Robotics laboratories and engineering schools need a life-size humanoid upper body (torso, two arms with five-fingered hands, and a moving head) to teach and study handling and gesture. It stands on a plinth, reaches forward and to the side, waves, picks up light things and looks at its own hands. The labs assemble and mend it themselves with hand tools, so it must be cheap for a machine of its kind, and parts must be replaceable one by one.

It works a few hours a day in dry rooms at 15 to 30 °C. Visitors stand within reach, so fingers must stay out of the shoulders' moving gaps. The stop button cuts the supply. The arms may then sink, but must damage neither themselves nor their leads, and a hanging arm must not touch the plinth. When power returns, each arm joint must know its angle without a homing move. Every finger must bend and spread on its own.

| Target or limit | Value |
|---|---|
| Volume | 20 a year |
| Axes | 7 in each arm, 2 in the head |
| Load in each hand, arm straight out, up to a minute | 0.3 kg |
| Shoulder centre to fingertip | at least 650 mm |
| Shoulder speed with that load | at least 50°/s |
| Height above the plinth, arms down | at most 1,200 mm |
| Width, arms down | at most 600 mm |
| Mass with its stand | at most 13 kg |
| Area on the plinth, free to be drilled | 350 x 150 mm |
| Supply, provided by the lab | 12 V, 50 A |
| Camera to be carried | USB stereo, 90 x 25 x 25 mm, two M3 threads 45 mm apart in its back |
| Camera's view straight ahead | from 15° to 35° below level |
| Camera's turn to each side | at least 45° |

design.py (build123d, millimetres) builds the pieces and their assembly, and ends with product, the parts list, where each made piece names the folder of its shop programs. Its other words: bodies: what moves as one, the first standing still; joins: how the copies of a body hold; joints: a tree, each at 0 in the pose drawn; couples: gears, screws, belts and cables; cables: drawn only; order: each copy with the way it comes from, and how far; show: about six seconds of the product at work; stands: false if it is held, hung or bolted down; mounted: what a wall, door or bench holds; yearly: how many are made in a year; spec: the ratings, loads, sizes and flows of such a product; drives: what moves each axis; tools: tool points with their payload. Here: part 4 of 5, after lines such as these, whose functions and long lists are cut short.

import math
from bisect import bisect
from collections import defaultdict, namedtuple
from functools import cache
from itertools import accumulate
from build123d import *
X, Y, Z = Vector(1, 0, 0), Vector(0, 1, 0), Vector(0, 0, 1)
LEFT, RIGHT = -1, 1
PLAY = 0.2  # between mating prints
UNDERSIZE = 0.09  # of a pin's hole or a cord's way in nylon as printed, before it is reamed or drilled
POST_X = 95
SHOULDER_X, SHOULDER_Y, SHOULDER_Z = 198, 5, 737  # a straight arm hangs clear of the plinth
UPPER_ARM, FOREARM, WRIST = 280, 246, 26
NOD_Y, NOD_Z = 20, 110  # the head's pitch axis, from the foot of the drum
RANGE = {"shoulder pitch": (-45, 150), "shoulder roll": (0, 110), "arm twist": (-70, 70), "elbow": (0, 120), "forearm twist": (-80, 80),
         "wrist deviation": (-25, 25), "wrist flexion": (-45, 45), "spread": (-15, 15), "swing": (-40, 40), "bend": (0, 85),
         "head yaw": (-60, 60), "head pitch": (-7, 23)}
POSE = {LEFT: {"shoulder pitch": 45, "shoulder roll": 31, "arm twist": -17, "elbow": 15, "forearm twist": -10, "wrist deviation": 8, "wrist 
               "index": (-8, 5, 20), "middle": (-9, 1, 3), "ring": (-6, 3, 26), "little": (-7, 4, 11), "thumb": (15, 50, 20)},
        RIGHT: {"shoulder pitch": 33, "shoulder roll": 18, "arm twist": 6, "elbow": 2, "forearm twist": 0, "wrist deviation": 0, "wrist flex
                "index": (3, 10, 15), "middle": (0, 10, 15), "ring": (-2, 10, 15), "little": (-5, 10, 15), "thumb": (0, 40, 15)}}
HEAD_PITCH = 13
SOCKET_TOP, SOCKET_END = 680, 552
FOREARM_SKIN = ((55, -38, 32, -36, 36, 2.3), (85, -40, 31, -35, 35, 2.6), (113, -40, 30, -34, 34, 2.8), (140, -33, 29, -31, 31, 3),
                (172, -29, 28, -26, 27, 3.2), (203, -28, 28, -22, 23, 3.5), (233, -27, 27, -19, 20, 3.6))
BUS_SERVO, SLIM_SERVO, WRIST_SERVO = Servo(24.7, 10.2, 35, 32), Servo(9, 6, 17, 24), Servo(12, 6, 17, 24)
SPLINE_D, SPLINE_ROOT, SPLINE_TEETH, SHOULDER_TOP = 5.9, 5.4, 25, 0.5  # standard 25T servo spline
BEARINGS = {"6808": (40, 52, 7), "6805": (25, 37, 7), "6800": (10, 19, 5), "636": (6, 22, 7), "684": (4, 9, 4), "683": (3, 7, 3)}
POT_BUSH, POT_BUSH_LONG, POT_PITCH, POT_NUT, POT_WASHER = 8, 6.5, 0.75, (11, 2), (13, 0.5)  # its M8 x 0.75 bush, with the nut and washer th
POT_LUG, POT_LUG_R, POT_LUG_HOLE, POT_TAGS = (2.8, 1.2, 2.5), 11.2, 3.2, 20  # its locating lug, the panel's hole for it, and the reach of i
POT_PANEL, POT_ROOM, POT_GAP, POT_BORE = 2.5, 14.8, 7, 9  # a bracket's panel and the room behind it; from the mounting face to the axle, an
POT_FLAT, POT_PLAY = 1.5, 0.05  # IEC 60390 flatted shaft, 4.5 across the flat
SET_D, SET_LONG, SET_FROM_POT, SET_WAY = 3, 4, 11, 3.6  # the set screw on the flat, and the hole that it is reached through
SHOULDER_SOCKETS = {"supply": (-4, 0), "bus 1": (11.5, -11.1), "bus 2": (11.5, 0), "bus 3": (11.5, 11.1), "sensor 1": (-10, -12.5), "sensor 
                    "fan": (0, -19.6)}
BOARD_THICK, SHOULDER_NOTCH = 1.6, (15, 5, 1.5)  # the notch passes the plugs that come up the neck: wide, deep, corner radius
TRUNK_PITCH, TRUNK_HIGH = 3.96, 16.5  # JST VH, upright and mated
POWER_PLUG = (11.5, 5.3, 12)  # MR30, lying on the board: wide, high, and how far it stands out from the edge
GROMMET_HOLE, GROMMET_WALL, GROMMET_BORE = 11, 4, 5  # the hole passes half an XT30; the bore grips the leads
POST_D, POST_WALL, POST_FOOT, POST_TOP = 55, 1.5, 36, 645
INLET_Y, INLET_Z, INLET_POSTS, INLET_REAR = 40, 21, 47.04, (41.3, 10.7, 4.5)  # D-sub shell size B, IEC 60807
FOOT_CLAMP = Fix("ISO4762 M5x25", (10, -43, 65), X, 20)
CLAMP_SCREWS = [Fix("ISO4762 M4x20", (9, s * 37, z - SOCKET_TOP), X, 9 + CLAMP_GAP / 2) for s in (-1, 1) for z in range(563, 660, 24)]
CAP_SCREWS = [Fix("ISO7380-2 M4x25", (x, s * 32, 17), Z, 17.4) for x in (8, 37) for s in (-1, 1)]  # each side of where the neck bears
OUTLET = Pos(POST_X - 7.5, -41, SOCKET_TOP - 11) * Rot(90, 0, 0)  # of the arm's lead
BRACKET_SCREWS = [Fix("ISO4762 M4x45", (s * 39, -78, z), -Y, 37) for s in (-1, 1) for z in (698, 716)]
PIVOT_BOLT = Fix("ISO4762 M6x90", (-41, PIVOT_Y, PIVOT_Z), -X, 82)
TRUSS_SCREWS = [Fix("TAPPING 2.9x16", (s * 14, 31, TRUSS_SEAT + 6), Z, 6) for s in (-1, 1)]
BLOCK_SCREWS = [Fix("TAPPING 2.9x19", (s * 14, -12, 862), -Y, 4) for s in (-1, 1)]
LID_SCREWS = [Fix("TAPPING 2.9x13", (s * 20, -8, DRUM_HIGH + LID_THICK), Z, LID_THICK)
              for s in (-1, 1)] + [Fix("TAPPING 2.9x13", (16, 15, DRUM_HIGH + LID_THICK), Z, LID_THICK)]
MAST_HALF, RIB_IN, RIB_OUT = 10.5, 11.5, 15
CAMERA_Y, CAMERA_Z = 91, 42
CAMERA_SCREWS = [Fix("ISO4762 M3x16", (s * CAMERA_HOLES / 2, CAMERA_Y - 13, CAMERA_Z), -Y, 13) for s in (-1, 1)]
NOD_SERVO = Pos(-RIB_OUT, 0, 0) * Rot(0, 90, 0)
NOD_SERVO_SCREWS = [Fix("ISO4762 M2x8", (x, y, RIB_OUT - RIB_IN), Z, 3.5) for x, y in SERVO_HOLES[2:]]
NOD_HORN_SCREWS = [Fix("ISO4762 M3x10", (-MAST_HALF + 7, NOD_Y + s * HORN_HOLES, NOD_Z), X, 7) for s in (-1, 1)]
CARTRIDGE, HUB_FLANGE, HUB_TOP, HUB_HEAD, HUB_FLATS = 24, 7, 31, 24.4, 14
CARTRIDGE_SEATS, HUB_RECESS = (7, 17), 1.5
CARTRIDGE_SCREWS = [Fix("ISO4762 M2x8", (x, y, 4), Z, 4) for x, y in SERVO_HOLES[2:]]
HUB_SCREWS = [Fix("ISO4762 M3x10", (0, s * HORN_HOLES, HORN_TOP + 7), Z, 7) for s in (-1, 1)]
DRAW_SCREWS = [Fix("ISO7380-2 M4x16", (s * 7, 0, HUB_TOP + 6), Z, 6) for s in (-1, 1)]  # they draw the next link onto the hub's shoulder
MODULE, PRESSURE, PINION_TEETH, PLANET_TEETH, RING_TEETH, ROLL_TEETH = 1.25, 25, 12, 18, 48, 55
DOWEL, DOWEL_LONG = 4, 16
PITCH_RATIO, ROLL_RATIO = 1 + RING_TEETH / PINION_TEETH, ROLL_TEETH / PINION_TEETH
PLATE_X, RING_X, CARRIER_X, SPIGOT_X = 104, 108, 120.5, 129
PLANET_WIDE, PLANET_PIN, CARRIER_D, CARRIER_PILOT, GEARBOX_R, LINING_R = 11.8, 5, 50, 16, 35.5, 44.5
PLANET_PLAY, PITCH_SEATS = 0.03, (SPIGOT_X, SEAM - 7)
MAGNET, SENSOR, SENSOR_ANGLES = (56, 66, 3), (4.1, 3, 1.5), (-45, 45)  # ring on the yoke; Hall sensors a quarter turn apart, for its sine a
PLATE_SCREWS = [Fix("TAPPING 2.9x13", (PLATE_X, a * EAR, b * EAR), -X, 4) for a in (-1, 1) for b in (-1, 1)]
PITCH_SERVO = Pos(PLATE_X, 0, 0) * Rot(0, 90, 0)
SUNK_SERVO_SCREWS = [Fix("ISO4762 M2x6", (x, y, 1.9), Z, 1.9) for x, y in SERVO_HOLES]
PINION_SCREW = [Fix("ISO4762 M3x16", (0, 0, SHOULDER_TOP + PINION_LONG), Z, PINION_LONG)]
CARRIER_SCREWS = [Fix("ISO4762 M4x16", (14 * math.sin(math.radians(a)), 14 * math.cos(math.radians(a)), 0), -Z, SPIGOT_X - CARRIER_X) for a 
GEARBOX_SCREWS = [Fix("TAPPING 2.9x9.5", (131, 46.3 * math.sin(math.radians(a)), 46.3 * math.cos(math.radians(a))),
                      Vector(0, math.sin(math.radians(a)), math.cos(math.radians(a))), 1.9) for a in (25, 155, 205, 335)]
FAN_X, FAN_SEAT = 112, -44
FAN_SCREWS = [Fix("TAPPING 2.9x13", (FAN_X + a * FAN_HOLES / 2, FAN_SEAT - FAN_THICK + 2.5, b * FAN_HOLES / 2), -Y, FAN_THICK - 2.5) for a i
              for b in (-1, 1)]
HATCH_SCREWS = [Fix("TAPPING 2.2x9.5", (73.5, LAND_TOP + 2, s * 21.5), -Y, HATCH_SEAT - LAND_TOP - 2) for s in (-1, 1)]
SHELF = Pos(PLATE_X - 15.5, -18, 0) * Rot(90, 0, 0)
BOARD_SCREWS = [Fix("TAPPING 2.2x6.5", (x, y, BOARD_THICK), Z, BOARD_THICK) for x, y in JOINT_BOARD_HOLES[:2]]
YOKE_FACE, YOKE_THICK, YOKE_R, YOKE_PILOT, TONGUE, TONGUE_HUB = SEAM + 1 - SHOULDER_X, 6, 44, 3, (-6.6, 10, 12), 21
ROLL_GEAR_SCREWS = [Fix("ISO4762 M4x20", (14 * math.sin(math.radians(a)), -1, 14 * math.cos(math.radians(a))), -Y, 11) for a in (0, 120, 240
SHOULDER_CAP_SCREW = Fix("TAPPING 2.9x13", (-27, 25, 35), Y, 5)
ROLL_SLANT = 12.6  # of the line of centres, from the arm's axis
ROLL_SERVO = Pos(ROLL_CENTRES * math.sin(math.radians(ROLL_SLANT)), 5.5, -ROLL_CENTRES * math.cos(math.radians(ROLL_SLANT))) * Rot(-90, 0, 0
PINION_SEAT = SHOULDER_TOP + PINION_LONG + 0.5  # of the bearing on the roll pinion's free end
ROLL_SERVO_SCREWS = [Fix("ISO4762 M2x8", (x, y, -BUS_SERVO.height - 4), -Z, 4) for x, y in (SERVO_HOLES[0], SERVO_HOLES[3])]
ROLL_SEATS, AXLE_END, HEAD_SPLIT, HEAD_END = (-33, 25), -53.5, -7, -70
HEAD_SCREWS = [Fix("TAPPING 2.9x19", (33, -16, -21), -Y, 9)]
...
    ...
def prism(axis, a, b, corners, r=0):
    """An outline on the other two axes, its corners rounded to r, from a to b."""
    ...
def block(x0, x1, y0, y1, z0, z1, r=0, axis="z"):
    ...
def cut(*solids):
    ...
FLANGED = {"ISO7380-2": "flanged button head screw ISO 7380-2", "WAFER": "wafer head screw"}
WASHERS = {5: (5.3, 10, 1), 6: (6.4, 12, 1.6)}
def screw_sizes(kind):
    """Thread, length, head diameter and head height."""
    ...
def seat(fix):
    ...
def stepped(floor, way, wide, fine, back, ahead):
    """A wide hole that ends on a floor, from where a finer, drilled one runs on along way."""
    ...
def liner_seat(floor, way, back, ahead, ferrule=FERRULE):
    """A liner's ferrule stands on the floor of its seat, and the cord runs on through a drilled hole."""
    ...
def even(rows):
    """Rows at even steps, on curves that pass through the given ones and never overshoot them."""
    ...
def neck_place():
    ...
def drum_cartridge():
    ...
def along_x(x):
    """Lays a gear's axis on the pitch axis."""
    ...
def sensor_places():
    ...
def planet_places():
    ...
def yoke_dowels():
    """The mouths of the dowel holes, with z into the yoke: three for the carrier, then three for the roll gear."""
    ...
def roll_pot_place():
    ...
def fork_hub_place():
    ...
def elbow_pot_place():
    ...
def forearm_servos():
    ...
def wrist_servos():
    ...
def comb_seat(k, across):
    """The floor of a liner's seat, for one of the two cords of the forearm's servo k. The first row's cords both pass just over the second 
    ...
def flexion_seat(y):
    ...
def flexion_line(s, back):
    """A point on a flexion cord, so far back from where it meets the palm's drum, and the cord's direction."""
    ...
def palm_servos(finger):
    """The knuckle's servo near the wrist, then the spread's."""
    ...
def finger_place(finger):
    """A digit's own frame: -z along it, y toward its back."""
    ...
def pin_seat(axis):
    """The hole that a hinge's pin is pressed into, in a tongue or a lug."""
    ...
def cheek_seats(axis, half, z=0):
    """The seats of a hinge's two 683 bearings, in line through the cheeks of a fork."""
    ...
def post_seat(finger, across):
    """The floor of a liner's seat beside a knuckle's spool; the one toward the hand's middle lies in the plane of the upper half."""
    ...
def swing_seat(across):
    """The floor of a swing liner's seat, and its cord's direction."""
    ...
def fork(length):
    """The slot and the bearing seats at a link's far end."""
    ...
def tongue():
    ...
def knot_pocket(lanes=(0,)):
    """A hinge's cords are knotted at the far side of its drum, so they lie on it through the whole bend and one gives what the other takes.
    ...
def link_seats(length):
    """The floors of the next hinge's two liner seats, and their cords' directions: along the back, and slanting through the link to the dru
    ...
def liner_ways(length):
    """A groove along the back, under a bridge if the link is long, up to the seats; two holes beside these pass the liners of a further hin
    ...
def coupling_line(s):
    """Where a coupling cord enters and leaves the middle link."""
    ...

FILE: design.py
@cache
def finger_link(length):
    with BuildPart() as link:
        with BuildSketch(Plane.YZ):
            with BuildLine():
                end = -length - FINGER_R  # the square corner stops the next link 6 degrees past straight
                Polyline((-FINGER_R, -length), (-FINGER_R, -FINGER_STEP), (FINGER_R, -FINGER_STEP), (FINGER_R, end), (0, end))
                RadiusArc((0, end), (-FINGER_R, -length), FINGER_R)
            make_face()
        extrude(amount=FINGER_WIDE / 2, both=True)
        fillet([e for k in (0, -1) for e in link.faces().sort_by(Axis.X)[k].edges() if e.center().Z < -FINGER_STEP - 1], 2)
        add(tongue())
        cut(*fork(length), pin_seat("x"), *knot_pocket(), *liner_ways(length))
    return link.part


@cache
def make_proximal_link():
    """Each cheek has a fixed drum for one of the two coupling cords, and a pocket for its knot."""
    with BuildPart() as link:
        add(finger_link(PROXIMAL))
        for s in (-1, 1):
            rebate = block(s * FINGER_SLOT / 2, s * (COUPLING_X[0] + CORD_D), -10, 10, -PROXIMAL - 10, FINGER_STEP - PROXIMAL)
            cut(rebate - rod("x", 2 * DRUM_CORE, -10, 10, 0, -PROXIMAL),
                stepped((s * (FINGER_WIDE / 2 - 1.3), 0, COUPLING_TIE - PROXIMAL), X * -s, KNOT, COUPLING_HOLE, 2, 1.5))
    return link.part


@cache
def make_middle_link():
    """The coupling cords cross inside it, so that the tip bends as far as it does."""
    with BuildPart() as link:
        add(finger_link(MIDDLE))
        for a, b in map(coupling_line, (-1, 1)):
            cut(Plane(a, z_dir=b - a).location * rod("z", COUPLING_HOLE - UNDERSIZE, -0.5, (b - a).length + 0.5))
    return link.part


@cache
def make_fingertip():
    """The cord on its back runs on inside to a knot in its end; a set screw in the notch presses it into a well, and so takes up 3 of slack."""
    floor = FINGER_R - NOTCH
    with BuildPart() as tip:
        add(prism("y", -FINGER_R, FINGER_R, [(-6.5, -FINGER_STEP), (6.5, -FINGER_STEP), (5.3, -DISTAL), (-5.3, -DISTAL)]))
        fillet([e for e in tip.edges() if e.center().Z < -FINGER_STEP - 1], 3.5)
        add(tongue())
        cut(pin_seat("x"), *knot_pocket((0, COUPLING_X[2])), block(-2.3, 2.3, floor, 10, TENSION_AT - 2.5, TENSION_AT + 2.5, 1, "y"))  # with the notch in its back
        # the insert's seat, the well, and the cord's way
        cut(rod("y", SET_D + 1, floor - TENSION_INSERT, floor, 0, TENSION_AT), block(-1.6, 1.6, -3.5, floor - TENSION_INSERT, TENSION_AT - 2.6, TENSION_AT + 2.6, 1.5, "y"),
            stepped((0, TENSION_WAY, TENSION_KNOT), Z, KNOT, CORD_HOLE, DISTAL + TENSION_KNOT, -TENSION_KNOT - FINGER_STEP))
    return tip.part


def eye_seat(face):
    """The floor of the seat of a base hinge's liner, on the back or the underside of the knuckle."""
    return Vector(0, face * EYE, FINGER_STEP - KNUCKLE + 1.1)


@cache
def make_knuckle():
    """Two forks at right angles: the first spreads on the palm's lug, the second carries the finger."""
    half, slot, end = FINGER_WIDE / 2, FINGER_SLOT / 2, FINGER_STEP - KNUCKLE
    with BuildPart() as knuckle:
        add([rod("y", 2 * FINGER_R, -KNUCKLE_HALF, KNUCKLE_HALF), block(-FINGER_R, FINGER_R, -KNUCKLE_HALF, KNUCKLE_HALF, -FINGER_STEP, 0)])
        add([block(-half, half, -FINGER_R, FINGER_R, -KNUCKLE, -FINGER_STEP + 0.3), rod("x", 2 * FINGER_R, -half, half, 0, -KNUCKLE)])
        add([block(-5.5, 5.5, 0, EYE_TOP, end, EYE_FROM, 0.8), block(-2.4, 2.4, -EYE_TOP, 0, end, EYE_FROM, 0.8)])  # eyes
        cut(block(-10, 10, -slot, slot, -FINGER_STEP + 0.3, 10), *cheek_seats("y", KNUCKLE_HALF), *fork(KNUCKLE))
        # seats of the base hinge's liners, and ways for those of the outer hinges
        cut(*[liner_seat(eye_seat(s), -Z, 4.7, 2) for s in (-1, 1)],
            *[block(s * (EYE_LANES[0] - 0.7), s * (EYE_LANES[1] + 0.8), KNUCKLE_HALF, KNUCKLE_HALF + 1.6, end, EYE_FROM, 0.5) for s in (-1, 1)])
        # drum of the spread cords, and the holes that they are knotted behind
        cut(turned("y", [(DRUM_CORE, -5.6), (FINGER_R + 0.2, -5.6), (FINGER_R + 0.2, -4.4), (DRUM_CORE, -4.4)]))
        cut(*[Rot(0, s * SPREAD_TIE, 0) * rod("y", CORD_HOLE - UNDERSIZE, -KNUCKLE_HALF, -5, 0, SPREAD_TIE_R) for s in (-1, 1)])
    return knuckle.part


# ---------------------------------------------------------------- putting it together
PLACES, BODIES, SCREW_KINDS = defaultdict(list), defaultdict(list), {}
JOINS, JOINTS, COUPLES, DRIVES, CABLES, TOOLS, HATCH_STEPS = [], [], [], [], [], [], []
HAND_NAME = {LEFT: "left", RIGHT: "right"}
LINE, LINER = "white braided line", "white plastic"  # a cord's ends are knotted and melted to a bead; a liner is a close-wound steel coil in a slippery sleeve
HERE = Location()


class Link:
    """A rigid body and a frame on it. Everything is given for the right side; on the left it is mirrored."""

    def __init__(self, name, frame=HERE, side=RIGHT):
        self.name, self.frame, self.side = name, frame, side

    def flip(self, v):
        v = Vector(v)
        return Vector(self.side * v.X, v.Y, v.Z)

    def at(self, place):
        plane = Plane(place)
        local = Plane(self.flip(plane.origin), self.flip(plane.x_dir) * self.side, self.flip(plane.z_dir)).location
        return Link(self.name, self.frame * local, self.side)

    def point(self, p):
        return (self.frame * Pos(self.flip(p))).position

    def local(self, stop):
        """Where a cable's stop lies in this frame."""
        return self.flip((self.frame.inverse() * Pos(stop[0].point(stop[1]))).position)

    def way(self, v):
        return (self.point(v) - self.point((0, 0, 0))).normalized()

    def put(self, piece, place=HERE, even="x"):
        """Adds a copy. even: the axis across which the piece is symmetric, so that a half turn gives its mirror image."""
        turn = HERE if self.side == RIGHT else {"x": HERE, "y": Rot(0, 0, 180), "z": Rot(0, 180, 0)}[even]
        PLACES[piece].append(self.at(place).frame * turn)
        BODIES[self.name].append(name := f"{piece}-{len(PLACES[piece])}")
        return name

    def put_handed(self, piece, place=HERE):
        return self.put(f"{piece} {HAND_NAME[self.side]}", place)

    def step(self, copies, way, travel=40):
        return {"put": [copies] if isinstance(copies, str) else copies, "from": self.way(way), "travel": travel}

    def hinge(self, name, place, axis, angle=0, span=None):
        """The next link, turned by angle about an axis through place."""
        here = self.at(place)
        JOINTS.append({"name": name, "type": "hinge", "on": self.name, "moves": name, "at": here.point((0, 0, 0)), "axis": here.way(axis) * self.side})
        if span:
            JOINTS[-1]["range"] = [span[0] - angle, span[1] - angle]
        return Link(name, here.at(Location((0, 0, 0), tuple(axis), angle)).frame, self.side)

    def screws(self, fixes):
        ways = defaultdict(list)
        for fix in fixes:
            family, size = fix.kind.split()
            SCREW_KINDS[piece := ("Flange screw " if family in FLANGED else "Screw ") + size] = fix.kind
            ways[tuple(fix.way)].append((self.put(piece, seat(fix)), screw_sizes(fix.kind)[1]))
        return [self.step([n for n, _ in copies], way, max(length for _, length in copies) + 12) for way, copies in ways.items()]

    def inserts(self, fixes, host):
        copies = [self.put(f"Insert M{screw_sizes(fix.kind)[0]:.0f}", seat(fix) * Pos(0, 0, -fix.grip)) for fix in fixes]
        join("press", host, *copies)
        return self.step(copies, fixes[0].way, 15)

    def nut(self, fix):
        return self.put(f"Nut M{screw_sizes(fix.kind)[0]:.0f}", seat(fix) * Pos(0, 0, -fix.grip) * Rot(180, 0, 0))

    def bolt(self, fix):
        """A screw and its nut, with a washer under each."""
        d = round(screw_sizes(fix.kind)[0])
        near, far = (self.put(f"Washer M{d}", seat(fix) * Pos(0, 0, -depth)) for depth in (WASHERS[d][2], fix.grip))
        return [self.step(near, fix.way, 20), *self.screws([fix]), self.step(far, -fix.way, 20), self.step(self.nut(fix), -fix.way, 20)]


def join(how, first, *others):
    JOINS.extend([other, first, how] for other in others)


def group(name, *steps):
    return {"group": name, "steps": list(steps)}


def first(*copies):
    return {"put": list(copies)}


def bearing(size, outer, inner, housing, shaft, held="press"):
    """Both rings of a bearing, each on its link at that link's frame. Rings are bonded to nylon, which would creep out of a press fit."""
    rings = [outer.put(f"Bearing {size} outer"), inner.put(f"Bearing {size} inner")]
    join("glue", housing, rings[0])
    join(held, shaft, rings[1])
    return rings


def drive(joint, by, servo, speed, ratio=1, efficiency=1, limit=None):
    """limit: the torque at the joint that the servo's own limiter is set to."""
    rated, stall, free = SERVO_RATINGS[servo]
    assert speed * ratio <= free
    DRIVES.append({"joint": joint, "by": by, "rated": round(rated * ratio * efficiency, 2), "peak": limit or round(stall * ratio * efficiency, 2),
                   "speed": speed, "brake": False})


# rated and stalled N m, degrees a second unloaded
SERVO_RATINGS = {"STS3250": (1.57, 4.9, 450), "STS3215": (0.98, 2.9, 270), "wrist": (0.18, 0.44, 500), "slim": (0.07, 0.2, 600)}


def course(stops):
    """Of stops (link, point) or (link, point, direction); without a direction it runs on from the stop before to the one after."""
    points = [stop[0].point(stop[1]) for stop in stops]
    runs = [(b - a).normalized() for a, b in zip(points, points[1:])]
    ways = [stop[0].way(stop[2]) if len(stop) > 2 else (runs[max(k - 1, 0)] + runs[min(k, len(runs) - 1)]).normalized() for k, stop in enumerate(stops)]
    return list(zip(points, ways))


def way_length(*stops):
    marks = course(stops)
    return sum(Edge.make_bezier(a, a + u * (b - a).length / 3, b - v * (b - a).length / 3, b).length for (a, u), (b, v) in zip(marks, marks[1:]))


def cable(d, finish, *stops):
    CABLES.append({"d": d, "finish": finish, "through": [[stop[0].name, *mark] for stop, mark in zip(stops, course(stops))]})


def on(link, *points):
    return [(link, p) for p in points]


def cartridge_bearings(fixed, turning, housing, hub):
    """A twist joint's two bearings, the lower first. Each is pressed on by its inner ring, with the hub's underside on an anvil; the outer rings slide into epoxy."""
    return [bearing("6805", fixed.at(Pos(0, 0, z)), turning.at(Pos(0, 0, z)), housing, hub) for z in CARTRIDGE_SEATS]


def cartridge(name, fixed, turning, housing, speed):
    """A light twist joint, with the hub on the servo's horn. fixed and turning lie on the servo's face."""
    case, horn, hub = fixed.put("Light servo"), turning.put("Light servo horn"), turning.put("Twist hub")
    drive(name, [case, horn], "STS3215", speed)
    low, high = cartridge_bearings(fixed, turning, housing, hub)
    return [group(name + " hub", first(hub), turning.step(low, Z, 35)),
            group(name + " cartridge", first(housing), turning.step(f"@{name} hub", -Z, 80), turning.step(high, Z, 25), fixed.step([case, horn], -Z, 60),
                  *fixed.screws(CARTRIDGE_SCREWS), *turning.screws(HUB_SCREWS))]

def geared_cartridge(name, fixed, turning, angle):
    """The upper arm's twist joint: the servo's pinion walks round the gear on the hub."""
    housing, plate, hub, servo = fixed.put("Twist housing"), fixed.put("Twist plate"), turning.put("Twist gear"), fixed.at(TWIST_SERVO)
    by, pinion, built, wheel = geared_servo(servo, name + " pinion", 180 / PINION_TEETH + TWIST_RATIO * angle, "Twist pinion", [], f"@{name} pinion with bearing")
    COUPLES.append({"follows": wheel.name, "drive": name, "ratio": TWIST_RATIO, "between": [pinion, hub]})
    drive(name, by, "STS3250", 90, TWIST_RATIO, 0.96, limit=6)
    outboard = bearing("684", fixed.at(Pos(TWIST_BORE.at)), wheel.at(Pos(0, 0, SHOULDER_TOP + TWIST_PINION)), housing, pinion)
    flange, dowel = turning.put("Arm flange"), turning.put("Dowel pin", Pos(0, -FLANGE_CIRCLE, CARTRIDGE - DOWEL_LONG / 2))
    join("press", hub, dowel)
    low, high = cartridge_bearings(fixed, turning, housing, hub)
    return [group(name + " pinion with bearing", first(pinion), wheel.step(outboard, Z, 15)), built,
            group(name + " drive", first(plate), servo.step("@" + wheel.name, -Z, 25), *servo.screws(SUNK_SERVO_SCREWS)),
            group(name + " gear", first(hub), turning.step(dowel, Z, 20), turning.step(low, Z, 35)),
            group(name + " cartridge", first(housing), turning.step(f"@{name} gear", -Z, 50), turning.step(high, Z, 25),
                  fixed.step(f"@{name} drive", -Z, 25), *fixed.screws(TWIST_PLATE_SCREWS), turning.step(flange, Z, 15), *turning.screws(FLANGE_SCREWS))]


def winch(link, place, joint, lever, wrist=False):
    """A small servo with its spool, whose cords work the joint on a lever; gives the steps that fit the servo, those that fit the spool, and the spool's link."""
    servo, fixed, ratio = "Wrist servo" if wrist else "Finger servo", link.at(place), lever / CORD_R
    spool = link.hinge(joint + " spool", place, Z)
    by = [fixed.put(servo), spool.put(servo + " shaft")]
    halves = [spool.put("Spool"), spool.put("Take-up spool")]
    COUPLES.append({"follows": spool.name, "drive": joint, "ratio": ratio, "cable": True})
    drive(joint, by, *(("wrist", 150) if wrist else ("slim", 170)), abs(ratio), 0.9)
    return [fixed.step(by, Z, 45), *fixed.screws(LUG_SCREWS)], [*[spool.step(half, Z, 25) for half in halves], *spool.screws(SPOOL_SCREW)], spool


def wound(drum, r, source, sense, tie):
    """The stops of a cord that comes from a stop, meets a drum about z, and lies on it in this sense up to the angle where it is tied."""
    x, y, _ = drum.local(source)
    meet = math.atan2(y, x) + sense * math.acos(r / math.hypot(x, y))
    turn = sense * (math.radians(tie) - meet) % math.tau
    count = math.ceil(turn)
    angles = [meet + sense * turn * k / count for k in range(count + 1)]
    return [(drum, (r * math.cos(a), r * math.sin(a), 0), (-sense * math.sin(a), sense * math.cos(a), 0)) for a in angles]


def backward(*stops):
    return [(link, p, *[-Vector(v) for v in way]) for link, p, *way in stops[::-1]]


def off_spool(spool, upper, sense, to):
    """A cord from its knot's hole in the lower or the upper half, half a turn round the spool, and off toward a stop."""
    tie = math.copysign(90, spool.local(to).Y) - 90 * sense
    return backward(*wound(spool.at(Pos(0, 0, SPOOL_GROOVES[upper])), CORD_R, to, sense, tie))


def ferrules(link, host, floors, piece="Ferrule", lift=None):
    """Glues one into each seat (floor, the cord's direction); gives the steps. With lift it is laid in a channel behind its seat, and pushed home."""
    copies = [(link.put(piece, Plane(floor, z_dir=-way).location), way) for floor, way in floors]
    join("glue", host, *[copy for copy, _ in copies])
    if lift:
        return [{"put": [copy], "path": [link.way(-way) * 2.1, link.way(lift) * 6]} for copy, way in copies]
    return [link.step(copy, -way, 10 if way.Y and not way.X else 3.5) for copy, way in copies]


def in_ferrules(start, stops, end):
    """A liner's stops, from the seat (link, floor, the cord's direction) where its cord comes from the spool to the one where it goes on to the joint."""
    inside = lambda link, floor, way: [(link, floor - depth * way, way) for depth in (FERRULE_LONG + 0.1, FERRULE_FLOOR)]
    return [*backward(*inside(*start)), *stops, *inside(*end)]


def bowed(liner, length):
    """The liner as long as it is cut. What its way doesn't need lies in a bow across the bay under the wrist servos."""
    start, end = liner[1:3]
    a, b, spare = Vector(start[1]), Vector(end[1]), length - way_length(*liner)
    crest = lambda y: (start[0], (0.6 * a.X - 5.2, (a.Y + b.Y) / 2 - math.copysign(y, a.Y + b.Y), BOW_AT), (0.15, (b.Y - a.Y) / (a.Z - b.Z) / 2, -1))
    low, high, run = 0, 32, way_length(start, end) + spare
    while high - low > 0.1:
        middle = (low + high) / 2
        low, high = (middle, high) if way_length(start, crest(middle), end) < run else (low, middle)
    return [*liner[:2], crest(low), *liner[2:]]


def bowden(spool, upper, sense, liner, end, sizes=(CORD_D, LINER_D)):
    """A cord from its spool to its knot, in a liner that stands in a ferrule at each end, so that the joints which it crosses don't move the cord."""
    link, floor, way = liner[0]
    mouth = (link, floor - 3.4 * way)
    cable(sizes[0], LINE, *off_spool(spool, upper, sense, mouth), mouth, *liner, *end)
    cable(sizes[1], LINER, *liner)


def digit_hinge(inner, outer, tongue_copy, fork_copy, piece, length):
    """A hinge about z, with a bearing in each cheek; gives the steps. The pin is pressed into the tongue through the empty seats. Each bearing is then
    pressed on by its inner ring, with the pin's far end on an anvil, and its outer ring slides into epoxy: no force passes through the balls."""
    pin = inner.put(piece, Pos(0, 0, -length / 2))
    join("press", tongue_copy, pin)
    places = {s: Rot(90 - 90 * s, 0, 0) * Pos(0, 0, TONGUE_OVER / 2) for s in (1, -1)}
    return [inner.step(pin, Z, 20), *[inner.step(bearing("683", outer.at(at), inner.at(at), fork_copy, pin), Z * s, 8) for s, at in places.items()]]


def build_digit(palm, finger, host):
    """Knuckle and three links; gives the links, their group, and the steps that hang it on its lug."""
    side, name = palm.side, f"{HAND_NAME[palm.side]} {finger}"
    turn, base, curl = POSE[side][finger]
    root = palm.at(finger_place(finger))
    knuckle = root.hinge(name + (" swing" if finger == "thumb" else " spread"), HERE, Y, turn, RANGE["swing" if finger == "thumb" else "spread"])
    if finger != "thumb":  # a finger spreads all the way once its neighbours have fanned out
        JOINTS[-1]["after"] = {f"{HAND_NAME[side]} {other} spread": RANGE["spread"][y > FINGERS[finger][0]] - POSE[side][other][0]
                               for other, (y, _) in FINGERS.items() if other != finger}
    near = knuckle.hinge(name + " base", Pos(0, 0, -KNUCKLE), -X, base, RANGE["bend"])
    middle = near.hinge(name + " middle", Pos(0, 0, -PROXIMAL), -X, curl, RANGE["bend"])
    tip = middle.hinge(name + " tip", Pos(0, 0, -MIDDLE), -X, curl, RANGE["bend"])
    links, upright = [knuckle, near, middle, tip], Rot(-90, 0, 0)
    copies = [link.put(piece) for link, piece in zip(links, ("Knuckle", "Proximal link", "Middle link", "Fingertip"))]
    notch = tip.at(Pos(0, FINGER_R, TENSION_AT) * upright)
    insert = notch.put("Short insert M3", Pos(0, 0, -NOTCH))
    join("press", copies[3], insert)
    steps = [first(copies[3]), notch.step(insert, Z, 10), notch.step(notch.put("Tension screw"), Z, 12)]
    for k, length in ((2, MIDDLE), (1, PROXIMAL), (0, KNUCKLE)):
        link, across = links[k], Rot(0, 90 * side, 0)
        steps += [link.step(copies[k], Z, 20),
                  *digit_hinge(links[k + 1].at(across), link.at(Pos(0, 0, -length) * across), copies[k + 1], copies[k], "Finger pin", FINGER_WIDE)]
        if k == 0:
            steps += [step for face in (1, -1) for step in ferrules(link, copies[k], [(eye_seat(face), -Z)], lift=Y * face)]
        elif k == 1 or finger == "thumb":
            steps += ferrules(link, copies[k], [link_seats(length)[-1]]) + ferrules(link, copies[k], [link_seats(length)[1]], lift=Y)
    hung = digit_hinge(root.at(upright), knuckle.at(upright), host, copies[0], "Knuckle pin", 12)
    return links, [group(name, *steps)], [knuckle.step("@" + name, -Z, 20), *hung]


def to_tension_screw(tip, source):
    """The stops of the cord on a fingertip's back: from a stop over the drum, and under the screw to its knot."""
    mouth = Vector(0, TENSION_WAY, -FINGER_STEP - 1.1)
    leaves = math.degrees(math.atan2(mouth.Y, -mouth.Z) + math.acos(DRUM_CORD / mouth.length))
    inside = ((TENSION_WAY, TENSION_AT + 2.8), (FINGER_R - TENSION_LONG - CORD_D / 2, TENSION_AT), (TENSION_WAY, TENSION_AT - 2.8), (TENSION_WAY, TENSION_KNOT))
    return [*wound(tip.at(along_x(0)), DRUM_CORD, source, -1, leaves), (tip, mouth), *[(tip, (0, y, z), -Z) for y, z in inside]]


def along_digit(links, angles, last, face):
    """For the hinge of link last, on its back (face 1) or its underside (-1): a liner's stops from the knuckle on, its seat, and the cord's stops to its knot."""
    knuckle, host = links[0], links[last - 1]
    if last == 1:
        (floor, way), ahead = (eye_seat(face), -Z), 1.1
        liner = [(knuckle, floor + 5 * Z, -Z)]
    else:
        liner = [(knuckle, (face * EYE_LANES[last - 2], EYE, z), -Z) for z in (-2, FINGER_STEP - KNUCKLE)]
    for k, length in zip(range(1, last), (PROXIMAL, MIDDLE)):
        link, half, passing = links[k], math.radians(angles[k - 1] / 2), k < last - 1
        lane, r = (EYE_LANES[1] - 0.5, FINGER_R + LINER_D / 2) if passing else (CORD_WAY / 2 - 0.65, DRUM_CORE + LINER_D / 2)
        liner.append((link, (face * lane, r * math.cos(half), r * math.sin(half)), (0, math.sin(half), -math.cos(half))))
        if passing:
            liner += [(link, (face * LINER_LANE, TUNNEL, z), -Z) for z in (1.7 - BRIDGE, FINGER_STEP - length)]
            continue
        (floor, way), ahead = link_seats(length)[face], 1.2 if face > 0 else 3.4
        liner += [(link, (face * (LINER_D + 0.1), TUNNEL, 1.7 - BRIDGE), -Z)] * (length == PROXIMAL)
        liner.append((link, (1.1, TUNNEL, DIVE - length), -Z) if face > 0 else (link, (-0.3, TUNNEL + 0.1, DIVE + 2.5 - length), -Z))
    mouth = (host, floor + ahead * way)
    end = to_tension_screw(links[3], mouth) if (last, face) == (3, 1) else wound(links[last].at(along_x(0)), DRUM_CORD, mouth, -face, 0)
    return liner, (host, floor, way), [mouth, *end]


def round_knuckle(knuckle, side, source):
    return wound(knuckle.at(Pos(0, -CORD_R, 0) * Rot(-90, 0, 0)), DRUM_CORD, source, side, side * SPREAD_TIE - 90)


def couple_tip(links):
    """Two crossed cords tie the fingertip to the proximal link: whichever way the middle hinge turns, one of them turns the tip as far."""
    _, near, middle, tip = links
    for s in (-1, 1):
        enters, leaves, x = *on(middle, *map(middle.flip, coupling_line(s))), s * middle.side  # both hands have the same links
        end = wound(tip.at(along_x(x * COUPLING_X[2])), DRUM_CORD, leaves, s, 0) if s > 0 else to_tension_screw(tip, leaves)
        cable(CORD_D, LINE, *backward(*wound(near.at(Pos(0, 0, -PROXIMAL) * along_x(x * COUPLING_X[0])), DRUM_CORD, enters, s, 180)), enters, leaves, *end)
    COUPLES.append({"follows": tip.name, "drive": middle.name, "ratio": 1, "cable": True})


def build_hand(fore, frame):
    """Wrist, palm and digits with their servos and cords; gives the groups, the steps inside the forearm, and those that hang the hand on it."""
    name, pose = HAND_NAME[fore.side], POSE[fore.side]
    wrist = fore.hinge(name + " wrist deviation", Pos(0, 0, -FOREARM), X, pose["wrist deviation"], RANGE["wrist deviation"])
    palm = wrist.hinge(name + " wrist flexion", Pos(0, 0, -WRIST), Y, pose["wrist flexion"], RANGE["wrist flexion"])
    gimbal, plate, back, cover = wrist.put("Wrist block", even="y"), palm.put_handed("Palm"), palm.put_handed("Hand back"), palm.put_handed("Palm cover")
    TOOLS.append({"on": plate, "at": palm.point((-30, 0, -70)), "payload_kg": 0.3})
    groups, fingers, pins, arm_spools, palm_spools, flex = [], [], [], [], [], wrist.at(Pos(0, 0, -WRIST))
    inside = [*ferrules(fore, frame, [(comb_seat(k, s), Z) for k in range(8) for s in (-1, 1)]),
              *ferrules(fore, frame, [(flexion_seat(y), Z) for y in FLEXION_LANES], "Wrist ferrule")]
    fitting = ferrules(palm, plate, [(post_seat(finger, s), Z) for finger in FINGERS for s in (-1, 1)])
    # The deviation pins slide into their bearings, with epoxy in the bores; the flexion bearings are pressed on after their pins, by their inner rings
    for s in (-1, 1):
        across, sideways = Rot(0, 90 * s, 0), Rot(-90 * s, 0, 0)
        pin = wrist.put("Deviation pin", across * Pos(0, 0, DEVIATION_BOSS - WRIST_PIN_LONG))
        side_pin = flex.put("Wrist pin", sideways * Pos(0, 0, FLEXION_BOSS))
        join("press", gimbal, pin, side_pin)
        near, far = across * Pos(0, 0, GIMBAL_LUG - BEARINGS["684"][2]), sideways * Pos(0, 0, PALM_LUG)
        inside.append(fore.step(bearing("684", fore.at(Pos(0, 0, -FOREARM) * near), wrist.at(near), frame, pin, "glue"), X * s, 12))
        pins.append((wrist.step(pin, X * s, 15), flex.step(side_pin, Y * s, 20), palm.step(bearing("684", palm.at(far), flex.at(far), plate, side_pin), Y * s, 12)))

    def from_comb(k, face, x, y, onward, seat, length):
        """A liner from the comb through its bay, and through the wrist in a bundle close to both axes, where it lies at x, y."""
        bundle = [(fore, (x - 3, y, LINER_BAY), (0.35, 0, -1)), (fore, (x, y, 4 - FOREARM), -Z), (flex, (x, 1.3 * y, 14))]
        return bowed(in_ferrules((fore, comb_seat(k, face), Z), bundle + onward, seat), length)

    places = forearm_servos()
    for k, (finger, (y, rear)) in enumerate(FINGERS.items()):
        links, built, hung = build_digit(palm, finger, plate)
        groups, fingers, out, angles = groups + built, fingers + hung, math.copysign(1, y), pose[finger][1:]
        base_steps, base_spool, base = winch(palm, palm_servos(finger)[0], links[1].name, -out * DRUM_CORD)
        spread_steps, spread_spool, spread = winch(palm, palm_servos(finger)[1], links[0].name, -DRUM_CORD)
        curl_steps, curl_spool, curl = winch(fore, places[k], links[2].name, DRUM_CORD)
        palm_spools, arm_spools = palm_spools + base_spool + spread_spool, arm_spools + curl_spool
        fitting, inside, lane = fitting + base_steps + spread_steps, inside + curl_steps, rear - 5.4 * out
        couple_tip(links)
        for face in (1, -1):
            x, (liner, seat_at, end) = 6.4 + 0.7 * face, along_digit(links, angles, 2, face)
            way = on(palm, (x - 1.2, 0.65 * lane + 1.5 * out, -11), (x, lane, -28), (x, lane, -46), (x, y - 5.7 * out, -69), (7.2, y - 3.8 * out - 1.3 * face, -77))
            bowden(curl, face * out > 0, -face, from_comb(k, face, 1.3 + 0.65 * face, 2.3 * out + y / 14, way + liner, seat_at, LINER_CUT[finger]), end)
            floor, (liner, seat_at, end) = post_seat(finger, -face * out), along_digit(links, angles, 1, face)
            way = [(-11.5, floor.Y, -50), (-1, y - 6.6 * out, -58), (4.6, y - 5.8 * out, -68), (7.2, y - 3.8 * out, -77)] if face > 0 else \
                [(-11.6, y + 6.2 * out, -49), (-9.5, y + 6 * out, -58), (-8.3, y + 5.5 * out, -69), (-7.6, y + 3.4 * out, -77)]
            bowden(base, face > 0, face * out, in_ferrules((palm, floor, Z), on(palm, *way) + liner, seat_at), end)
            window = (palm, (-7.9, y + face * CORD_R, -74.5))
            cable(CORD_D, LINE, *off_spool(spread, face * out < 0, -face, window), window, *round_knuckle(links[0], -face, window))

    links, built, hung = build_digit(palm, "thumb", cover)
    groups += [*built, group(name + " palm cover", first(cover), *ferrules(palm, cover, [swing_seat(s) for s in (-1, 1)]), *hung)]
    for k, link in enumerate(links):
        steps, spool_steps, spool = winch(fore, places[7 - k], link.name, DRUM_CORD if k else -DRUM_CORD)
        inside, arm_spools = inside + steps, arm_spools + spool_steps
        for face in (1, -1):
            if k == 0:
                floor, along = swing_seat(face)
                mouth = (palm, floor + 3.6 * along)
                way = [(-8, floor.Y - 3, -10.5), (-9, floor.Y - 3.1, -21), (-13, floor.Y - 3.3, -27.3)]
                liner, seat_at, end = [], (palm, floor, along), [mouth, *round_knuckle(link, -face, mouth)]
            else:
                (liner, seat_at, end), lane = along_digit(links, pose["thumb"][1:], k, face), face * (0, *EYE_LANES)[k - 1]
                way = [(-7, 17.5, -10.5), (-9, 18.5, -22), (-14.5, 18.3, -30), (-21, 20.7, THUMB_AT[2] - EYE - PLAY)] if (k, face) == (1, -1) else \
                    [(-9.5, 15.5 + 0.7 * lane, -10.5), (-13.5, 17.4 + 0.9 * lane, -15.3), (-20, 20 + 1.2 * lane, THUMB_AT[2] + EYE)]
            x, y = 0.65 * face - 1.3, 7 - 1.3 * k
            way = on(palm, (x - 3, way[0][1] - 3.7, -3), *way)
            bowden(spool, face * FOREARM_LANES[3 - k] > 0, -face, from_comb(7 - k, face, x, y, way + liner, seat_at, THUMB_CUT[face][k]), end)

    (*deviation_steps, deviation), (*flexion_steps, flexion) = (winch(fore, at, link.name, lever, True)
                                                                for at, link, lever in zip(wrist_servos(), (wrist, palm), (WRIST_LEVER, WRIST_DRUM)))
    for s, y in zip((-1, 1), FLEXION_LANES):
        eye = Vector(DEVIATION_EYE[0], s * DEVIATION_EYE[1], 3 - FOREARM_SKIN[-1][0])
        start = off_spool(deviation, s > 0, s, (fore, eye))
        cable(WRIST_CORD, LINE, *start, (fore, eye, eye - fore.local(start[-1])), (fore, eye - 3 * Z), (wrist, (GIMBAL_X + 1.2, s * WRIST_LEVER, 3.2)))
        floor, way = flexion_line(s, FLEXION_BACK)
        stops = [*on(fore, (11.5, 0.8 * y - 2, -229), (5 + s, y + 3.5, -238)), (wrist, (s * 3.8, -4.5, 1.5)), (wrist, floor - 6 * way, way)]
        liner = in_ferrules((fore, flexion_seat(y), Z), stops, (wrist, floor, way))
        end = wound(palm.at(Rot(-90, 0, 0)), WRIST_DRUM, liner[-1], s, 90 - s * (90 - WRIST_TIE))
        bowden(flexion, s > 0, -s, liner, end, (WRIST_CORD, WRIST_LINER))

    groups += [group(name + " hand", first(plate), *fitting, *palm_spools, *fingers, palm.step(back, X, 20), palm.step(f"@{name} palm cover", -X, 30),
                     *palm.screws(PALM_SCREWS)),
               group(name + " wrist block", first(gimbal), *ferrules(wrist, gimbal, [flexion_line(s, FLEXION_BACK) for s in (-1, 1)], "Wrist ferrule"))]
    hanging = [wrist.step(f"@{name} wrist block", -Z, 25), *[steps[0] for steps in pins], *wrist.screws(ANCHOR_SCREWS), palm.step(f"@{name} hand", -Z, 30),
               *[steps[k] for k in (1, 2) for steps in pins]]
    return wrist, palm, groups, sum(deviation_steps + flexion_steps, inside + arm_spools), hanging


def build_forearm(fork):
    side, name = fork.side, HAND_NAME[fork.side]
    fore = fork.hinge(name + " forearm twist", HERE, Z, POSE[side]["forearm twist"], RANGE["forearm twist"])
    band, frame, back, under = fore.put("Twist band"), fore.put_handed("Forearm frame"), fore.put_handed("Forearm back"), fore.put_handed("Forearm underside")
    groups = cartridge(fore.name, fore.at(FOREARM_CARTRIDGE), fork.at(fork_hub_place()), band, 150)
    wrist, palm, hand_groups, inside, hanging = build_hand(fore, frame)
    board, fan = fore.at(FOREARM_BOARD), fore.at(SMALL_FAN_AT)
    groups += [*hand_groups, group(name + " forearm lid", first(back), fan.step(fan.put("Forearm fan"), Z, 15), *fan.screws(SMALL_FAN_SCREWS)),
               group(name + " forearm", first(frame), fore.inserts(BACK_SCREWS, frame), fore.inserts(UNDER_SCREWS, frame), *inside,
                     board.step(board.put("Hand board", even="y"), Z, 30), *board.screws(HAND_BOARD_SCREWS), fore.step(f"@{fore.name} cartridge", Z, 45),
                     *fore.screws(BAND_SCREWS), *hanging,
                     fore.step(f"@{name} forearm lid", X, 30), *fore.screws(BACK_SCREWS), fore.step(under, -X, 30), *fore.screws(UNDER_SCREWS))]
    return fore, wrist, palm, groups


def potentiometer(fixed, axle, place, bracket, way):
    """It is nutted to its bracket on the bench. Its shaft then slides into the axle, where a set screw from way bears on the flat.
    Gives the group, the step that fits it, and the set screw's step."""
    out, pot, name = Plane(place).z_dir, fixed.at(place), fixed.name + " potentiometer"
    copies = [pot.put("Potentiometer"), axle.put("Potentiometer shaft", Plane(place.position, way.cross(out), out).location)]
    washer, nut = pot.put("Pot washer", Pos(0, 0, -POT_PANEL)), pot.put("Pot nut", Pos(0, 0, -POT_PANEL - POT_WASHER[1]))
    screw = axle.put("Set screw", Plane(place.position - SET_FROM_POT * out + (POT_FLAT + SET_LONG) * way, out, way).location)
    slide = {"put": copies, "path": [pot.way(Z) * (POT_LUG[2] + 0.1), pot.way(X * pot.side) * 35]}
    return group(name, first(bracket), slide, pot.step(washer, -Z, 20), pot.step(nut, -Z, 20)), fixed.step("@" + name, out, 25), fixed.step(screw, way, 25)


def build_upper_arm(head):
    side, name = head.side, HAND_NAME[head.side]
    arm = head.hinge(name + " arm twist", HERE, Z, POSE[side]["arm twist"], RANGE["arm twist"])
    elbow, bent = arm.at(Pos(0, 0, -UPPER_ARM)), POSE[side]["elbow"]
    fork = elbow.hinge(name + " elbow", HERE, X, bent, RANGE["elbow"])
    frame, panel, cover, plate = (arm.put_handed(piece) for piece in ("Upper arm", "Red panel", "Inner cover", "Elbow plate"))
    stub = Link(arm.name, fork.frame, side)  # the axle is pressed in with its set screw under the fork's hole
    fork_copy, pulley, bracket = fork.put_handed("Elbow fork"), fork.put("Elbow pulley", even="y"), fork.put("Elbow bracket", even="y")
    axle, dowels = stub.put("Elbow axle", along_x(0)), [fork.put("Cheek pin", Pos(0, y, z) * along_x(-CHEEK - CHEEK_DOWEL_LONG / 2)) for y, z in CHEEK_DOWELS]
    join("press", frame, axle)
    join("press", fork_copy, *dowels)
    join("press", pulley, *dowels)
    servo, wheel, board = arm.at(ELBOW_SERVO), arm.hinge(name + " elbow pulley", ELBOW_SERVO, Z), arm.at(ARM_BOARD)
    by, small = [servo.put("Geared servo"), wheel.put("Geared servo shaft")], wheel.put("Servo pulley")
    carriage, bridge = servo.put("Servo carriage"), servo.put("Pulley bridge")
    belt = elbow.put("Elbow belt", Pos(BELT_X - BELT_WIDE / 2, 0, 0) * Rot(math.degrees(math.atan2(UPPER_ARM + ELBOW_SERVO_Z, ELBOW_SERVO_Y)), 0,
            0) * Rot(0, 90, 0) * Pos(0, 0, -BELT_WIDE / 2))
    COUPLES.append({"follows": wheel.name, "drive": fork.name, "between": [small, pulley], "belt": belt})
    drive(fork.name, by, "STS3250", 90, ELBOW_RATIO, 0.95, limit=6.5)
    inner = bearing("6805", elbow.at(along_x(ELBOW_INNER_SEAT)), fork.at(along_x(ELBOW_INNER_SEAT)), plate, pulley, "glue")
    outer = bearing("6800", fork.at(along_x(ELBOW_SEAT)), elbow.at(along_x(ELBOW_SEAT)), fork_copy, axle)
    outboard = bearing("6800", servo.at(Pos(0, 0, PULLEY_SEAT)), wheel.at(Pos(0, 0, PULLEY_SEAT)), bridge, small)
    pot_group, pot_step, set_screw = potentiometer(fork, stub, elbow_pot_place(), bracket, Y)
    fore, wrist, palm, groups = build_forearm(fork)
    groups += geared_cartridge(arm.name, arm.at(ARM_CARTRIDGE), head.at(ARM_CARTRIDGE), POSE[side]["arm twist"])
    # The small pulley and the axle get their bearings on the bench; the outer rings slide into epoxy in the bridge and the fork
    # The jack screw then tightens it, and the carriage's two screws lock it, before the covers go on
    groups += [pot_group, group(name + " elbow plate", first(plate), arm.step(inner, X, 15), arm.step(pulley, X, 20)),
               group(name + " servo pulley", first(small), wheel.step(outboard, Z, 15)), group(name + " elbow axle", first(axle), arm.step(outer, -X, 30)),
               group(name + " elbow drive", first(carriage), servo.step(by, -Z, 20), *servo.screws(SUNK_SERVO_SCREWS),
                     wheel.step(f"@{name} servo pulley", Z, 30), *wheel.screws(PULLEY_SCREW)),
               group(name + " fork", first(fork_copy), fork.step(f"@{name} forearm", -Z, 25), *fork.at(fork_hub_place()).screws(DRAW_SCREWS)),
               group(name + " arm", first(frame), servo.inserts(CARRIAGE_SCREWS, frame), arm.step(f"@{arm.name} cartridge", Z, 70),
                     *arm.screws(ARM_CARTRIDGE_SCREWS), arm.step(arm.nut(BELT_JACK), X, 40), servo.step(f"@{name} elbow drive", Z, 70),
                     arm.step(f"@{name} elbow plate", -X, 30), {"put": [belt], "in_place": "wound"}, *arm.screws(ELBOW_PLATE_SCREWS),
                     servo.step(bridge, Z, 30), {"put": arm.screws([BELT_JACK])[0]["put"], "path": [arm.way(-Z) * 12, arm.way(X) * 45]},
                     *servo.screws(CARRIAGE_SCREWS), board.step(board.put("Joint board", even="y"), Z, 30), *board.screws(BOARD_SCREWS),
                     fork.step(f"@{name} fork", -Z, 70), fork.step(dowels, -X, 30), *fork.screws(CHEEK_SCREWS), arm.step(f"@{name} elbow axle", X, 45),
                     pot_step, *fork.screws(ELBOW_BRACKET_SCREWS), set_screw,
                     arm.step(panel, X, 20), *arm.screws(PANEL_SCREWS), arm.step(cover, -X, 30), *arm.screws(COVER_SCREWS))]
    return arm, fork, fore, wrist, palm, groups


def geared_servo(fixed, name, angle, piece="Pinion", screw=PINION_SCREW, built=None):
    """A bus servo with a steel pinion on its spline; gives the servo's copies, the pinion's, their group and the pinion's link.
    built: the group that the pinion comes in, if it has its bearing on."""
    wheel = fixed.hinge(name, HERE, Z, angle)
    by, pinion = [fixed.put("Geared servo"), wheel.put("Geared servo shaft")], wheel.put(piece, Pos(0, 0, SHOULDER_TOP))
    return by, pinion, group(name, first(*by), wheel.step(built or pinion, Z, 15), *wheel.screws(screw)), wheel

def build_shoulder(ground):
    side, name = ground.side, HAND_NAME[ground.side]
    pitch, roll = POSE[side]["shoulder pitch"], POSE[side]["shoulder roll"]
    axis = ground.at(Pos(0, SHOULDER_Y, SHOULDER_Z))
    yoke = axis.hinge(name + " shoulder pitch", Pos(SHOULDER_X, 0, 0), X, pitch, RANGE["shoulder pitch"])
    head = yoke.hinge(name + " shoulder roll", HERE, -Y, roll, RANGE["shoulder roll"])
    turning = yoke.at(Pos(-SHOULDER_X, 0, 0))
    housing, ring, plate = (axis.put(piece, even="z") for piece in ("Shoulder housing", "Ring housing", "Servo plate"))
    yoke_copy, carrier = yoke.put_handed("Yoke"), turning.at(along_x(CARRIER_X))
    carrier_copy = carrier.put("Carrier")
    inner, outer = (bearing("6808", axis.at(along_x(x)), turning.at(along_x(x)), ring, yoke_copy, "glue") for x in PITCH_SEATS)
    magnet, sensors = yoke.put("Pitch magnet", along_x(YOKE_FACE)), [axis.put("Pitch sensor", at) for at in sensor_places()]
    join("glue", yoke_copy, magnet)
    join("glue", ring, *sensors)
    by, sun, sun_group, _ = geared_servo(axis.at(PITCH_SERVO), name + " sun", 180 / PINION_TEETH + PITCH_RATIO * pitch)
    pins, planets = [], []
    for k, at in enumerate(planet_places()):
        pins.append(carrier.put("Planet pin", at * Pos(0, 0, SPIGOT_X - CARRIER_X - 1 - 18)))
        planet = carrier.hinge(f"{name} planet {k + 1}", at * Pos(0, 0, -PLANET_WIDE - 0.3), Z, -pitch * RING_TEETH / PLANET_TEETH)
        planets.append(planet.put("Planet"))
        COUPLES.append({"follows": planet.name, "drive": yoke.name, "ratio": -RING_TEETH / PLANET_TEETH, "between": [planets[-1], ring], "planet": True})
    join("press", carrier_copy, *pins)
    COUPLES.append({"follows": name + " sun", "drive": yoke.name, "ratio": PITCH_RATIO, "between": [sun, planets[0]], "planet": True})
    drive(yoke.name, by, "STS3250", 60, PITCH_RATIO, 0.92, limit=17)

    across = Rot(-90, 0, 0)
    stub = Link(yoke.name, head.frame, side)  # the axle is pressed in with its set screw under the cover's hole
    wheel, axle = yoke.put("Roll gear", across * Pos(0, 0, TONGUE[1])), stub.put("Roll axle", across)
    dowels = [yoke.put("Dowel pin", at * Pos(0, 0, -DOWEL_LONG / 2)) for at in yoke_dowels()]
    join("press", carrier_copy, *dowels[:3])
    join("press", wheel, axle, *dowels[3:])
    by, pinion, pinion_group, shaft = geared_servo(head.at(ROLL_SERVO), name + " roll pinion",
                                                   180 / PINION_TEETH - ROLL_SLANT - ROLL_RATIO * (ROLL_SLANT + roll))
    COUPLES.append({"follows": name + " roll pinion", "drive": head.name, "ratio": -ROLL_RATIO, "between": [pinion, wheel]})
    drive(head.name, by, "STS3250", 60, ROLL_RATIO, 0.96, limit=17)
    shell, cover, bracket = head.put_handed("Arm head"), head.put_handed("Arm head cover"), head.put("Roll bracket", ROLL_BRACKET_AT)
    rear, front = (bearing("6800", head.at(across * Pos(0, 0, y)), yoke.at(across * Pos(0, 0, y)), host, axle) for y, host in zip(ROLL_SEATS, (cover, shell)))
    # The axle's bearings are pressed on before the arm's head closes over them. The pinion's lies in a blind seat, so its journal slides in, with epoxy
    outboard = bearing("6800", head.at(ROLL_SERVO * Pos(0, 0, PINION_SEAT)), shaft.at(Pos(0, 0, PINION_SEAT)), shell, pinion, "glue")
    grommet = head.put("Grommet", HEAD_INLET)
    join("snap", cover, grommet)
    pot_group, pot_step, set_screw = potentiometer(head, stub, ROLL_BRACKET_AT * roll_pot_place(), bracket, -Z)
    arm, fork, fore, wrist, palm, groups = build_upper_arm(head)
    caps = [yoke.put_handed("Front cap"), yoke.put_handed("Rear cap")]
    x, y, z = SHOULDER_CAP_SCREW.at
    board, fan = axis.at(SHELF), axis.at(Pos(FAN_X, FAN_SEAT, 0) * Rot(90, 0, 0))
    # The hatch goes on when the trunk and the head's leads are plugged in
    hatch = group(name + " hatch", first(axis.put("Shoulder hatch", even="z")), fan.step(fan.put("Shoulder fan"), Z, 20), *axis.screws(FAN_SCREWS[:2]))
    HATCH_STEPS.extend([hatch, axis.step(f"@{name} hatch", -Y, 25), *axis.screws(FAN_SCREWS[2:] + HATCH_SCREWS)])
    groups += [sun_group, pinion_group, pot_group,
               group(name + " pitch drive", first(plate), axis.step(f"@{name} sun", -X, 40), *axis.at(PITCH_SERVO).screws(SUNK_SERVO_SCREWS),
                     board.step(board.put("Shoulder board", even="y"), Z, 25), *board.screws(BOARD_SCREWS)),
               group(name + " carrier", first(carrier_copy), carrier.step(pins, -Z, 20), carrier.step(dowels[:3], Z, 20)),
               group(name + " roll gear", first(wheel), yoke.step(dowels[3:], -Y, 20)),
               group(name + " yoke", first(yoke_copy), carrier.inserts(CARRIER_SCREWS, yoke_copy), yoke.step(magnet, -X, 35),
                     yoke.step(f"@{name} roll gear", Y, 20), *yoke.screws(ROLL_GEAR_SCREWS), yoke.step(axle, -Y, 60), yoke.step(front, Y, 15),
                     yoke.step(rear, -Y, 35)),
               group(name + " arm head", first(shell), head.step(outboard, -Y, 45)),
               group(name + " shoulder", first(ring), axis.step(inner, -X, 35), axis.step(outer, X, 15), axis.step(sensors, X, 10),
                     axis.step(f"@{name} yoke", X, 35), axis.step(f"@{name} carrier", -X, 30),
                     *carrier.screws(CARRIER_SCREWS), axis.step(planets, -X, 20), axis.step(f"@{name} pitch drive", -X, 25), *axis.screws(PLATE_SCREWS),
                     head.step(f"@{name} arm head", Y, 70), head.step(f"@{name} roll pinion", -Y, 90), head.step(f"@{name} arm", -Y, 90),
                     head.step(cover, -Y, 60), head.at(HEAD_INLET).step(grommet, Z, 15),
                     *head.screws(HEAD_SCREWS + FLANGE_CLAMPS), *head.at(ROLL_SERVO).screws(ROLL_SERVO_SCREWS),
                     pot_step, *head.at(ROLL_BRACKET_AT).screws(ROLL_BRACKET_SCREWS), set_screw,
                     yoke.step(caps[0], Y, 60), yoke.step(caps[1], -Y, 100),
                     *yoke.screws([SHOULDER_CAP_SCREW, SHOULDER_CAP_SCREW._replace(at=(x, -y, z), way=-Y)]),
                     axis.step(housing, -X, 90), *axis.screws(GEARBOX_SCREWS))]
    wire_arm(ground, axis, head, arm, fork, fore, wrist, palm)
    return groups


def build_side(side):
    """Foot, post, torso half and arm; gives the steps."""
    ground, name = Link("torso", side=side), HAND_NAME[side]
    stand, socket, axis = ground.at(Pos(POST_X, 0, 0)), ground.at(Pos(POST_X, 0, SOCKET_TOP)), ground.at(Pos(0, SHOULDER_Y, SHOULDER_Z))
    foot, post, torso = stand.put("Foot"), stand.put("Post", Pos(0, 0, POST_FOOT)), ground.put_handed("Torso")
    clamp, cap = socket.put("Post clamp", even="y"), axis.put("Torso cap", even="y")
    groups = build_shoulder(ground)
    grommet, posts = ground.put("Grommet", OUTLET), [stand.put("Jack post", Pos(s * INLET_POSTS / 2, INLET_Y + 1, INLET_Z) * Rot(-90, 0, 0)) for s in (-1, 1)]
    join("clamp", post, foot, torso, clamp)
    join("snap", torso, grommet)
    groups += [group(name + " stand", first(foot), stand.step(stand.put("Inlet", Pos(0, INLET_Y, INLET_Z)), Y, 20), stand.step(posts, Y, 25),
                     stand.step(post, Z, 60), *stand.bolt(FOOT_CLAMP),
                     socket.step(torso, -X, 60), socket.inserts(CLAMP_SCREWS, torso), axis.inserts(CAP_SCREWS, torso),
                     ground.inserts(BRACKET_SCREWS[2:], torso), ground.step(grommet, -Y, 15),
                     socket.step(clamp, X, 50), *socket.screws(CLAMP_SCREWS), ground.step(f"@{name} shoulder", Z, 60), ground.step(cap, Z, 50),
                     *axis.screws(CAP_SCREWS))]
    return groups, [foot]


def build_head():
    """Bracket, neck and head; gives the steps."""
    ground = Link("torso")
    neck = ground.at(neck_place())
    drum = neck.hinge("head yaw", HERE, Z, 0, RANGE["head yaw"])
    mask = drum.hinge("head pitch", Pos(0, NOD_Y, NOD_Z), X, HEAD_PITCH, RANGE["head pitch"])
    pivot, mast, mask_copy = drum.at(Pos(0, NOD_Y, NOD_Z)), drum.put("Head mast"), mask.put("Mask")
    groups = cartridge(drum.name, drum.at(drum_cartridge()), neck.at(drum_cartridge()), drum.put("Head drum"), 180)
    by = [mask.put("Light servo", NOD_SERVO), pivot.put("Light servo horn", NOD_SERVO)]
    drive(mask.name, by, "STS3215", 180)
    pin = pivot.put("Head pin", along_x(2))
    join("press", mast, pin)
    rings = bearing("636", mask.at(along_x(RIB_IN + 1.5)), pivot.at(along_x(RIB_IN + 1.5)), mask_copy, pin)
    wire_head(ground, drum, mask)
    hub = neck.at(drum_cartridge())
    return [*groups, group("neck", first("@head yaw cartridge"), hub.step(ground.put("Neck block"), Z, 15), *hub.screws(DRAW_SCREWS)),
            group("head pivot", first(pin), mask.step(rings, X, 15)),
            group("face", first(mask_copy), mask.step(mask.put("Camera", Pos(0, CAMERA_Y, CAMERA_Z)), Y, 30), *mask.screws(CAMERA_SCREWS),
                           {"put": by, "path": [mask.way(-X) * 6, mask.way(-Y) * 70]}, *mask.at(NOD_SERVO).screws(NOD_SERVO_SCREWS)),
            ground.step(ground.put("Spine bracket"), -Y, 30), *ground.screws(BRACKET_SCREWS), ground.step(ground.put("Neck truss"), Z, 60),
            *ground.bolt(PIVOT_BOLT),
            *ground.screws(TRUSS_SCREWS), ground.step("@neck", Z, 25), *ground.screws(BLOCK_SCREWS), drum.step(mast, Z, 15), *drum.screws(LID_SCREWS),
            mask.step("@face", Y, 60), *drum.screws(NOD_HORN_SCREWS), mask.step("@head pivot", X, 25)]


# ---------------------------------------------------------------- leads
FEED, TRUNK, BUS, THIN, RIBBON = 2.4, 2.2, 1.5, 1.2, 1  # 1.5 and 1.25 mm2 silicone wire; thickness of the flat bus, sensor and small servo leads
PLUG_STEPS = []
TRUNK_WAY = ((94, 6, 660), (80, 6, 665.5), (55, 6, 663), (24, 5, 688), (8, 5, 720))
TWIST_LOOP = ((-1, 31, -109), (12, 32, -117), (17, 22, -118), (7, 15.5, -114), (-9, 16.5, -107))  # the feed's slack in front of the twist servo
# One loose turn in each palm loom, beside the wrist's servos, pays out for the wrist's range
WRIST_LOOP = ((18.5, 21, -197, -Z), (5, 21.6, -209, -X), (-6.5, 21, -199, Z), (3, 20, -189.5, X), (12.5, 19, -199, -Z))
BLACK, RED, ORANGE, WHITE = "black rubber", "red rubber", "orange rubber", "white rubber"


def socket_at(board, sockets, name):
    """The boards are the same on both sides, so on the left a single socket lies across from its place, and of a pair the twin is used."""
    x, y = sockets[name]
    return x, y if name[-1].isdigit() else y * board.side


def plugged(board, sockets, name, pin=(0, 0)):
    """The stop of a lead in an upright plug."""
    x, y = socket_at(board, sockets, name)
    return board, (x + pin[0], y + pin[1], BOARD_THICK + 3), -Z


def plugged_flat(board, sockets, name, pin=0):
    """The stops of a lead through a power plug that lies at the board's edge, to its socket."""
    (x, y), z = socket_at(board, sockets, name), BOARD_THICK + POWER_PLUG[1] / 2
    way = X * -math.copysign(1, x)
    return [(board, Vector(x, y + pin, z) + way * k, way) for k in (-POWER_PLUG[2], 9)]


def servo_socket(servo, s):
    return servo, (s * 4.6, 16, 3 - BUS_SERVO.height), Z


def up_the_post(ground, x, y):
    """From the inlet's contacts through the foot and the post."""
    stand = ground.at(Pos(POST_X, 0, 0))
    return [(stand, (x, INLET_Y - 9, INLET_Z), -Y), (stand, (x, y + 16, INLET_Z), -Y), (stand, (x, y, INLET_Z + 16), Z), (stand, (x, y, POST_TOP - 10), Z)]


def wire_shoulder(ground, axis):
    board, servo = axis.at(SHELF), axis.at(PITCH_SERVO)
    x, _ = SHOULDER_SOCKETS["supply"]
    for d, finish, k in ((TRUNK, BLACK, -1), (TRUNK, RED, 0), (THIN, ORANGE, 1)):  # the trunk: through the board's notch, and over into its upright plug
        lane, pin = 2.3 * k * ground.side, TRUNK_PITCH * k * ground.side
        cable(d, finish, *up_the_post(ground, 8, 6 + lane), *on(ground, *[(u, y + lane, z) for u, y, z in TRUNK_WAY]), (axis, (10, 0.7 * lane, 0.7 * lane - 9)),
              (axis, (24, -2, lane), X), *on(axis, (44, -4, lane), (60, -14, lane), (70, -22, lane), (73.7, -30, lane)), (axis, (74.5, -36, lane), -Y),
              (axis, (79.5, -42, (lane + pin) / 2), X), (board, (x, pin, BOARD_THICK + TRUNK_HIGH), -Z), plugged(board, SHOULDER_SOCKETS, "supply", (0, pin)))
    cable(BUS, BLACK, *backward(servo_socket(servo, 1)), *on(axis, (66, 12, -5), (65, -4, -7), (69.5, -18, -7), (77, -28, -7.5), (87, -31, -8.5), (97, -32, -3)),
          plugged(board, SHOULDER_SOCKETS, "bus 2"))
    for finish, s in ((RED, -1), (BLACK, 1)):  # the loop beside the board lets the hatch be lifted 100 away
        z = -ground.side
        loop = [(97 + s, -32, 17), (96 + s, -24, 28), (96 + s, -4, 32), (90, 9 + s, 31), (83 - s, -4, 31), (84 - s, -22, 28.5), (87 + s, -30, 23)]
        cable(RIBBON, finish, (axis, (FAN_X - 2, FAN_SEAT - 1, -2 * s), Y), *on(axis, (104, -38.5, 5 * z - 2 * s), *[(u, y, z * v) for u, y, v in loop]),
              plugged(board, SHOULDER_SOCKETS, "fan", (s, 0)))
    for at, name, s in zip(sensor_places(), ("sensor 2", "sensor 1"), (1, -1)):  # out of the slot, and along the gearbox beside its bosses
        cable(THIN, ORANGE, (axis.at(at), (0, -SENSOR[1] / 2, SENSOR[2] / 2), -Y), (axis.at(at), (0, -5.6, -2.5), -Z),
              *on(axis, (135, -29.5, s * 24.5), (122, -31.2, s * 20)), (axis, (104, -31.2, s * 20), -X), *on(axis, (92, -32, s * 15), (82, -31, s * 12.5)),
              plugged(board, SHOULDER_SOCKETS, name))


def in_grommet(link, at, lane, outward):
    """The stops of a lead at both ends of a grommet."""
    return [(link.at(at), (*lane, z), Z * outward) for z in (-GROMMET_WALL - 3, 3)[::outward]]
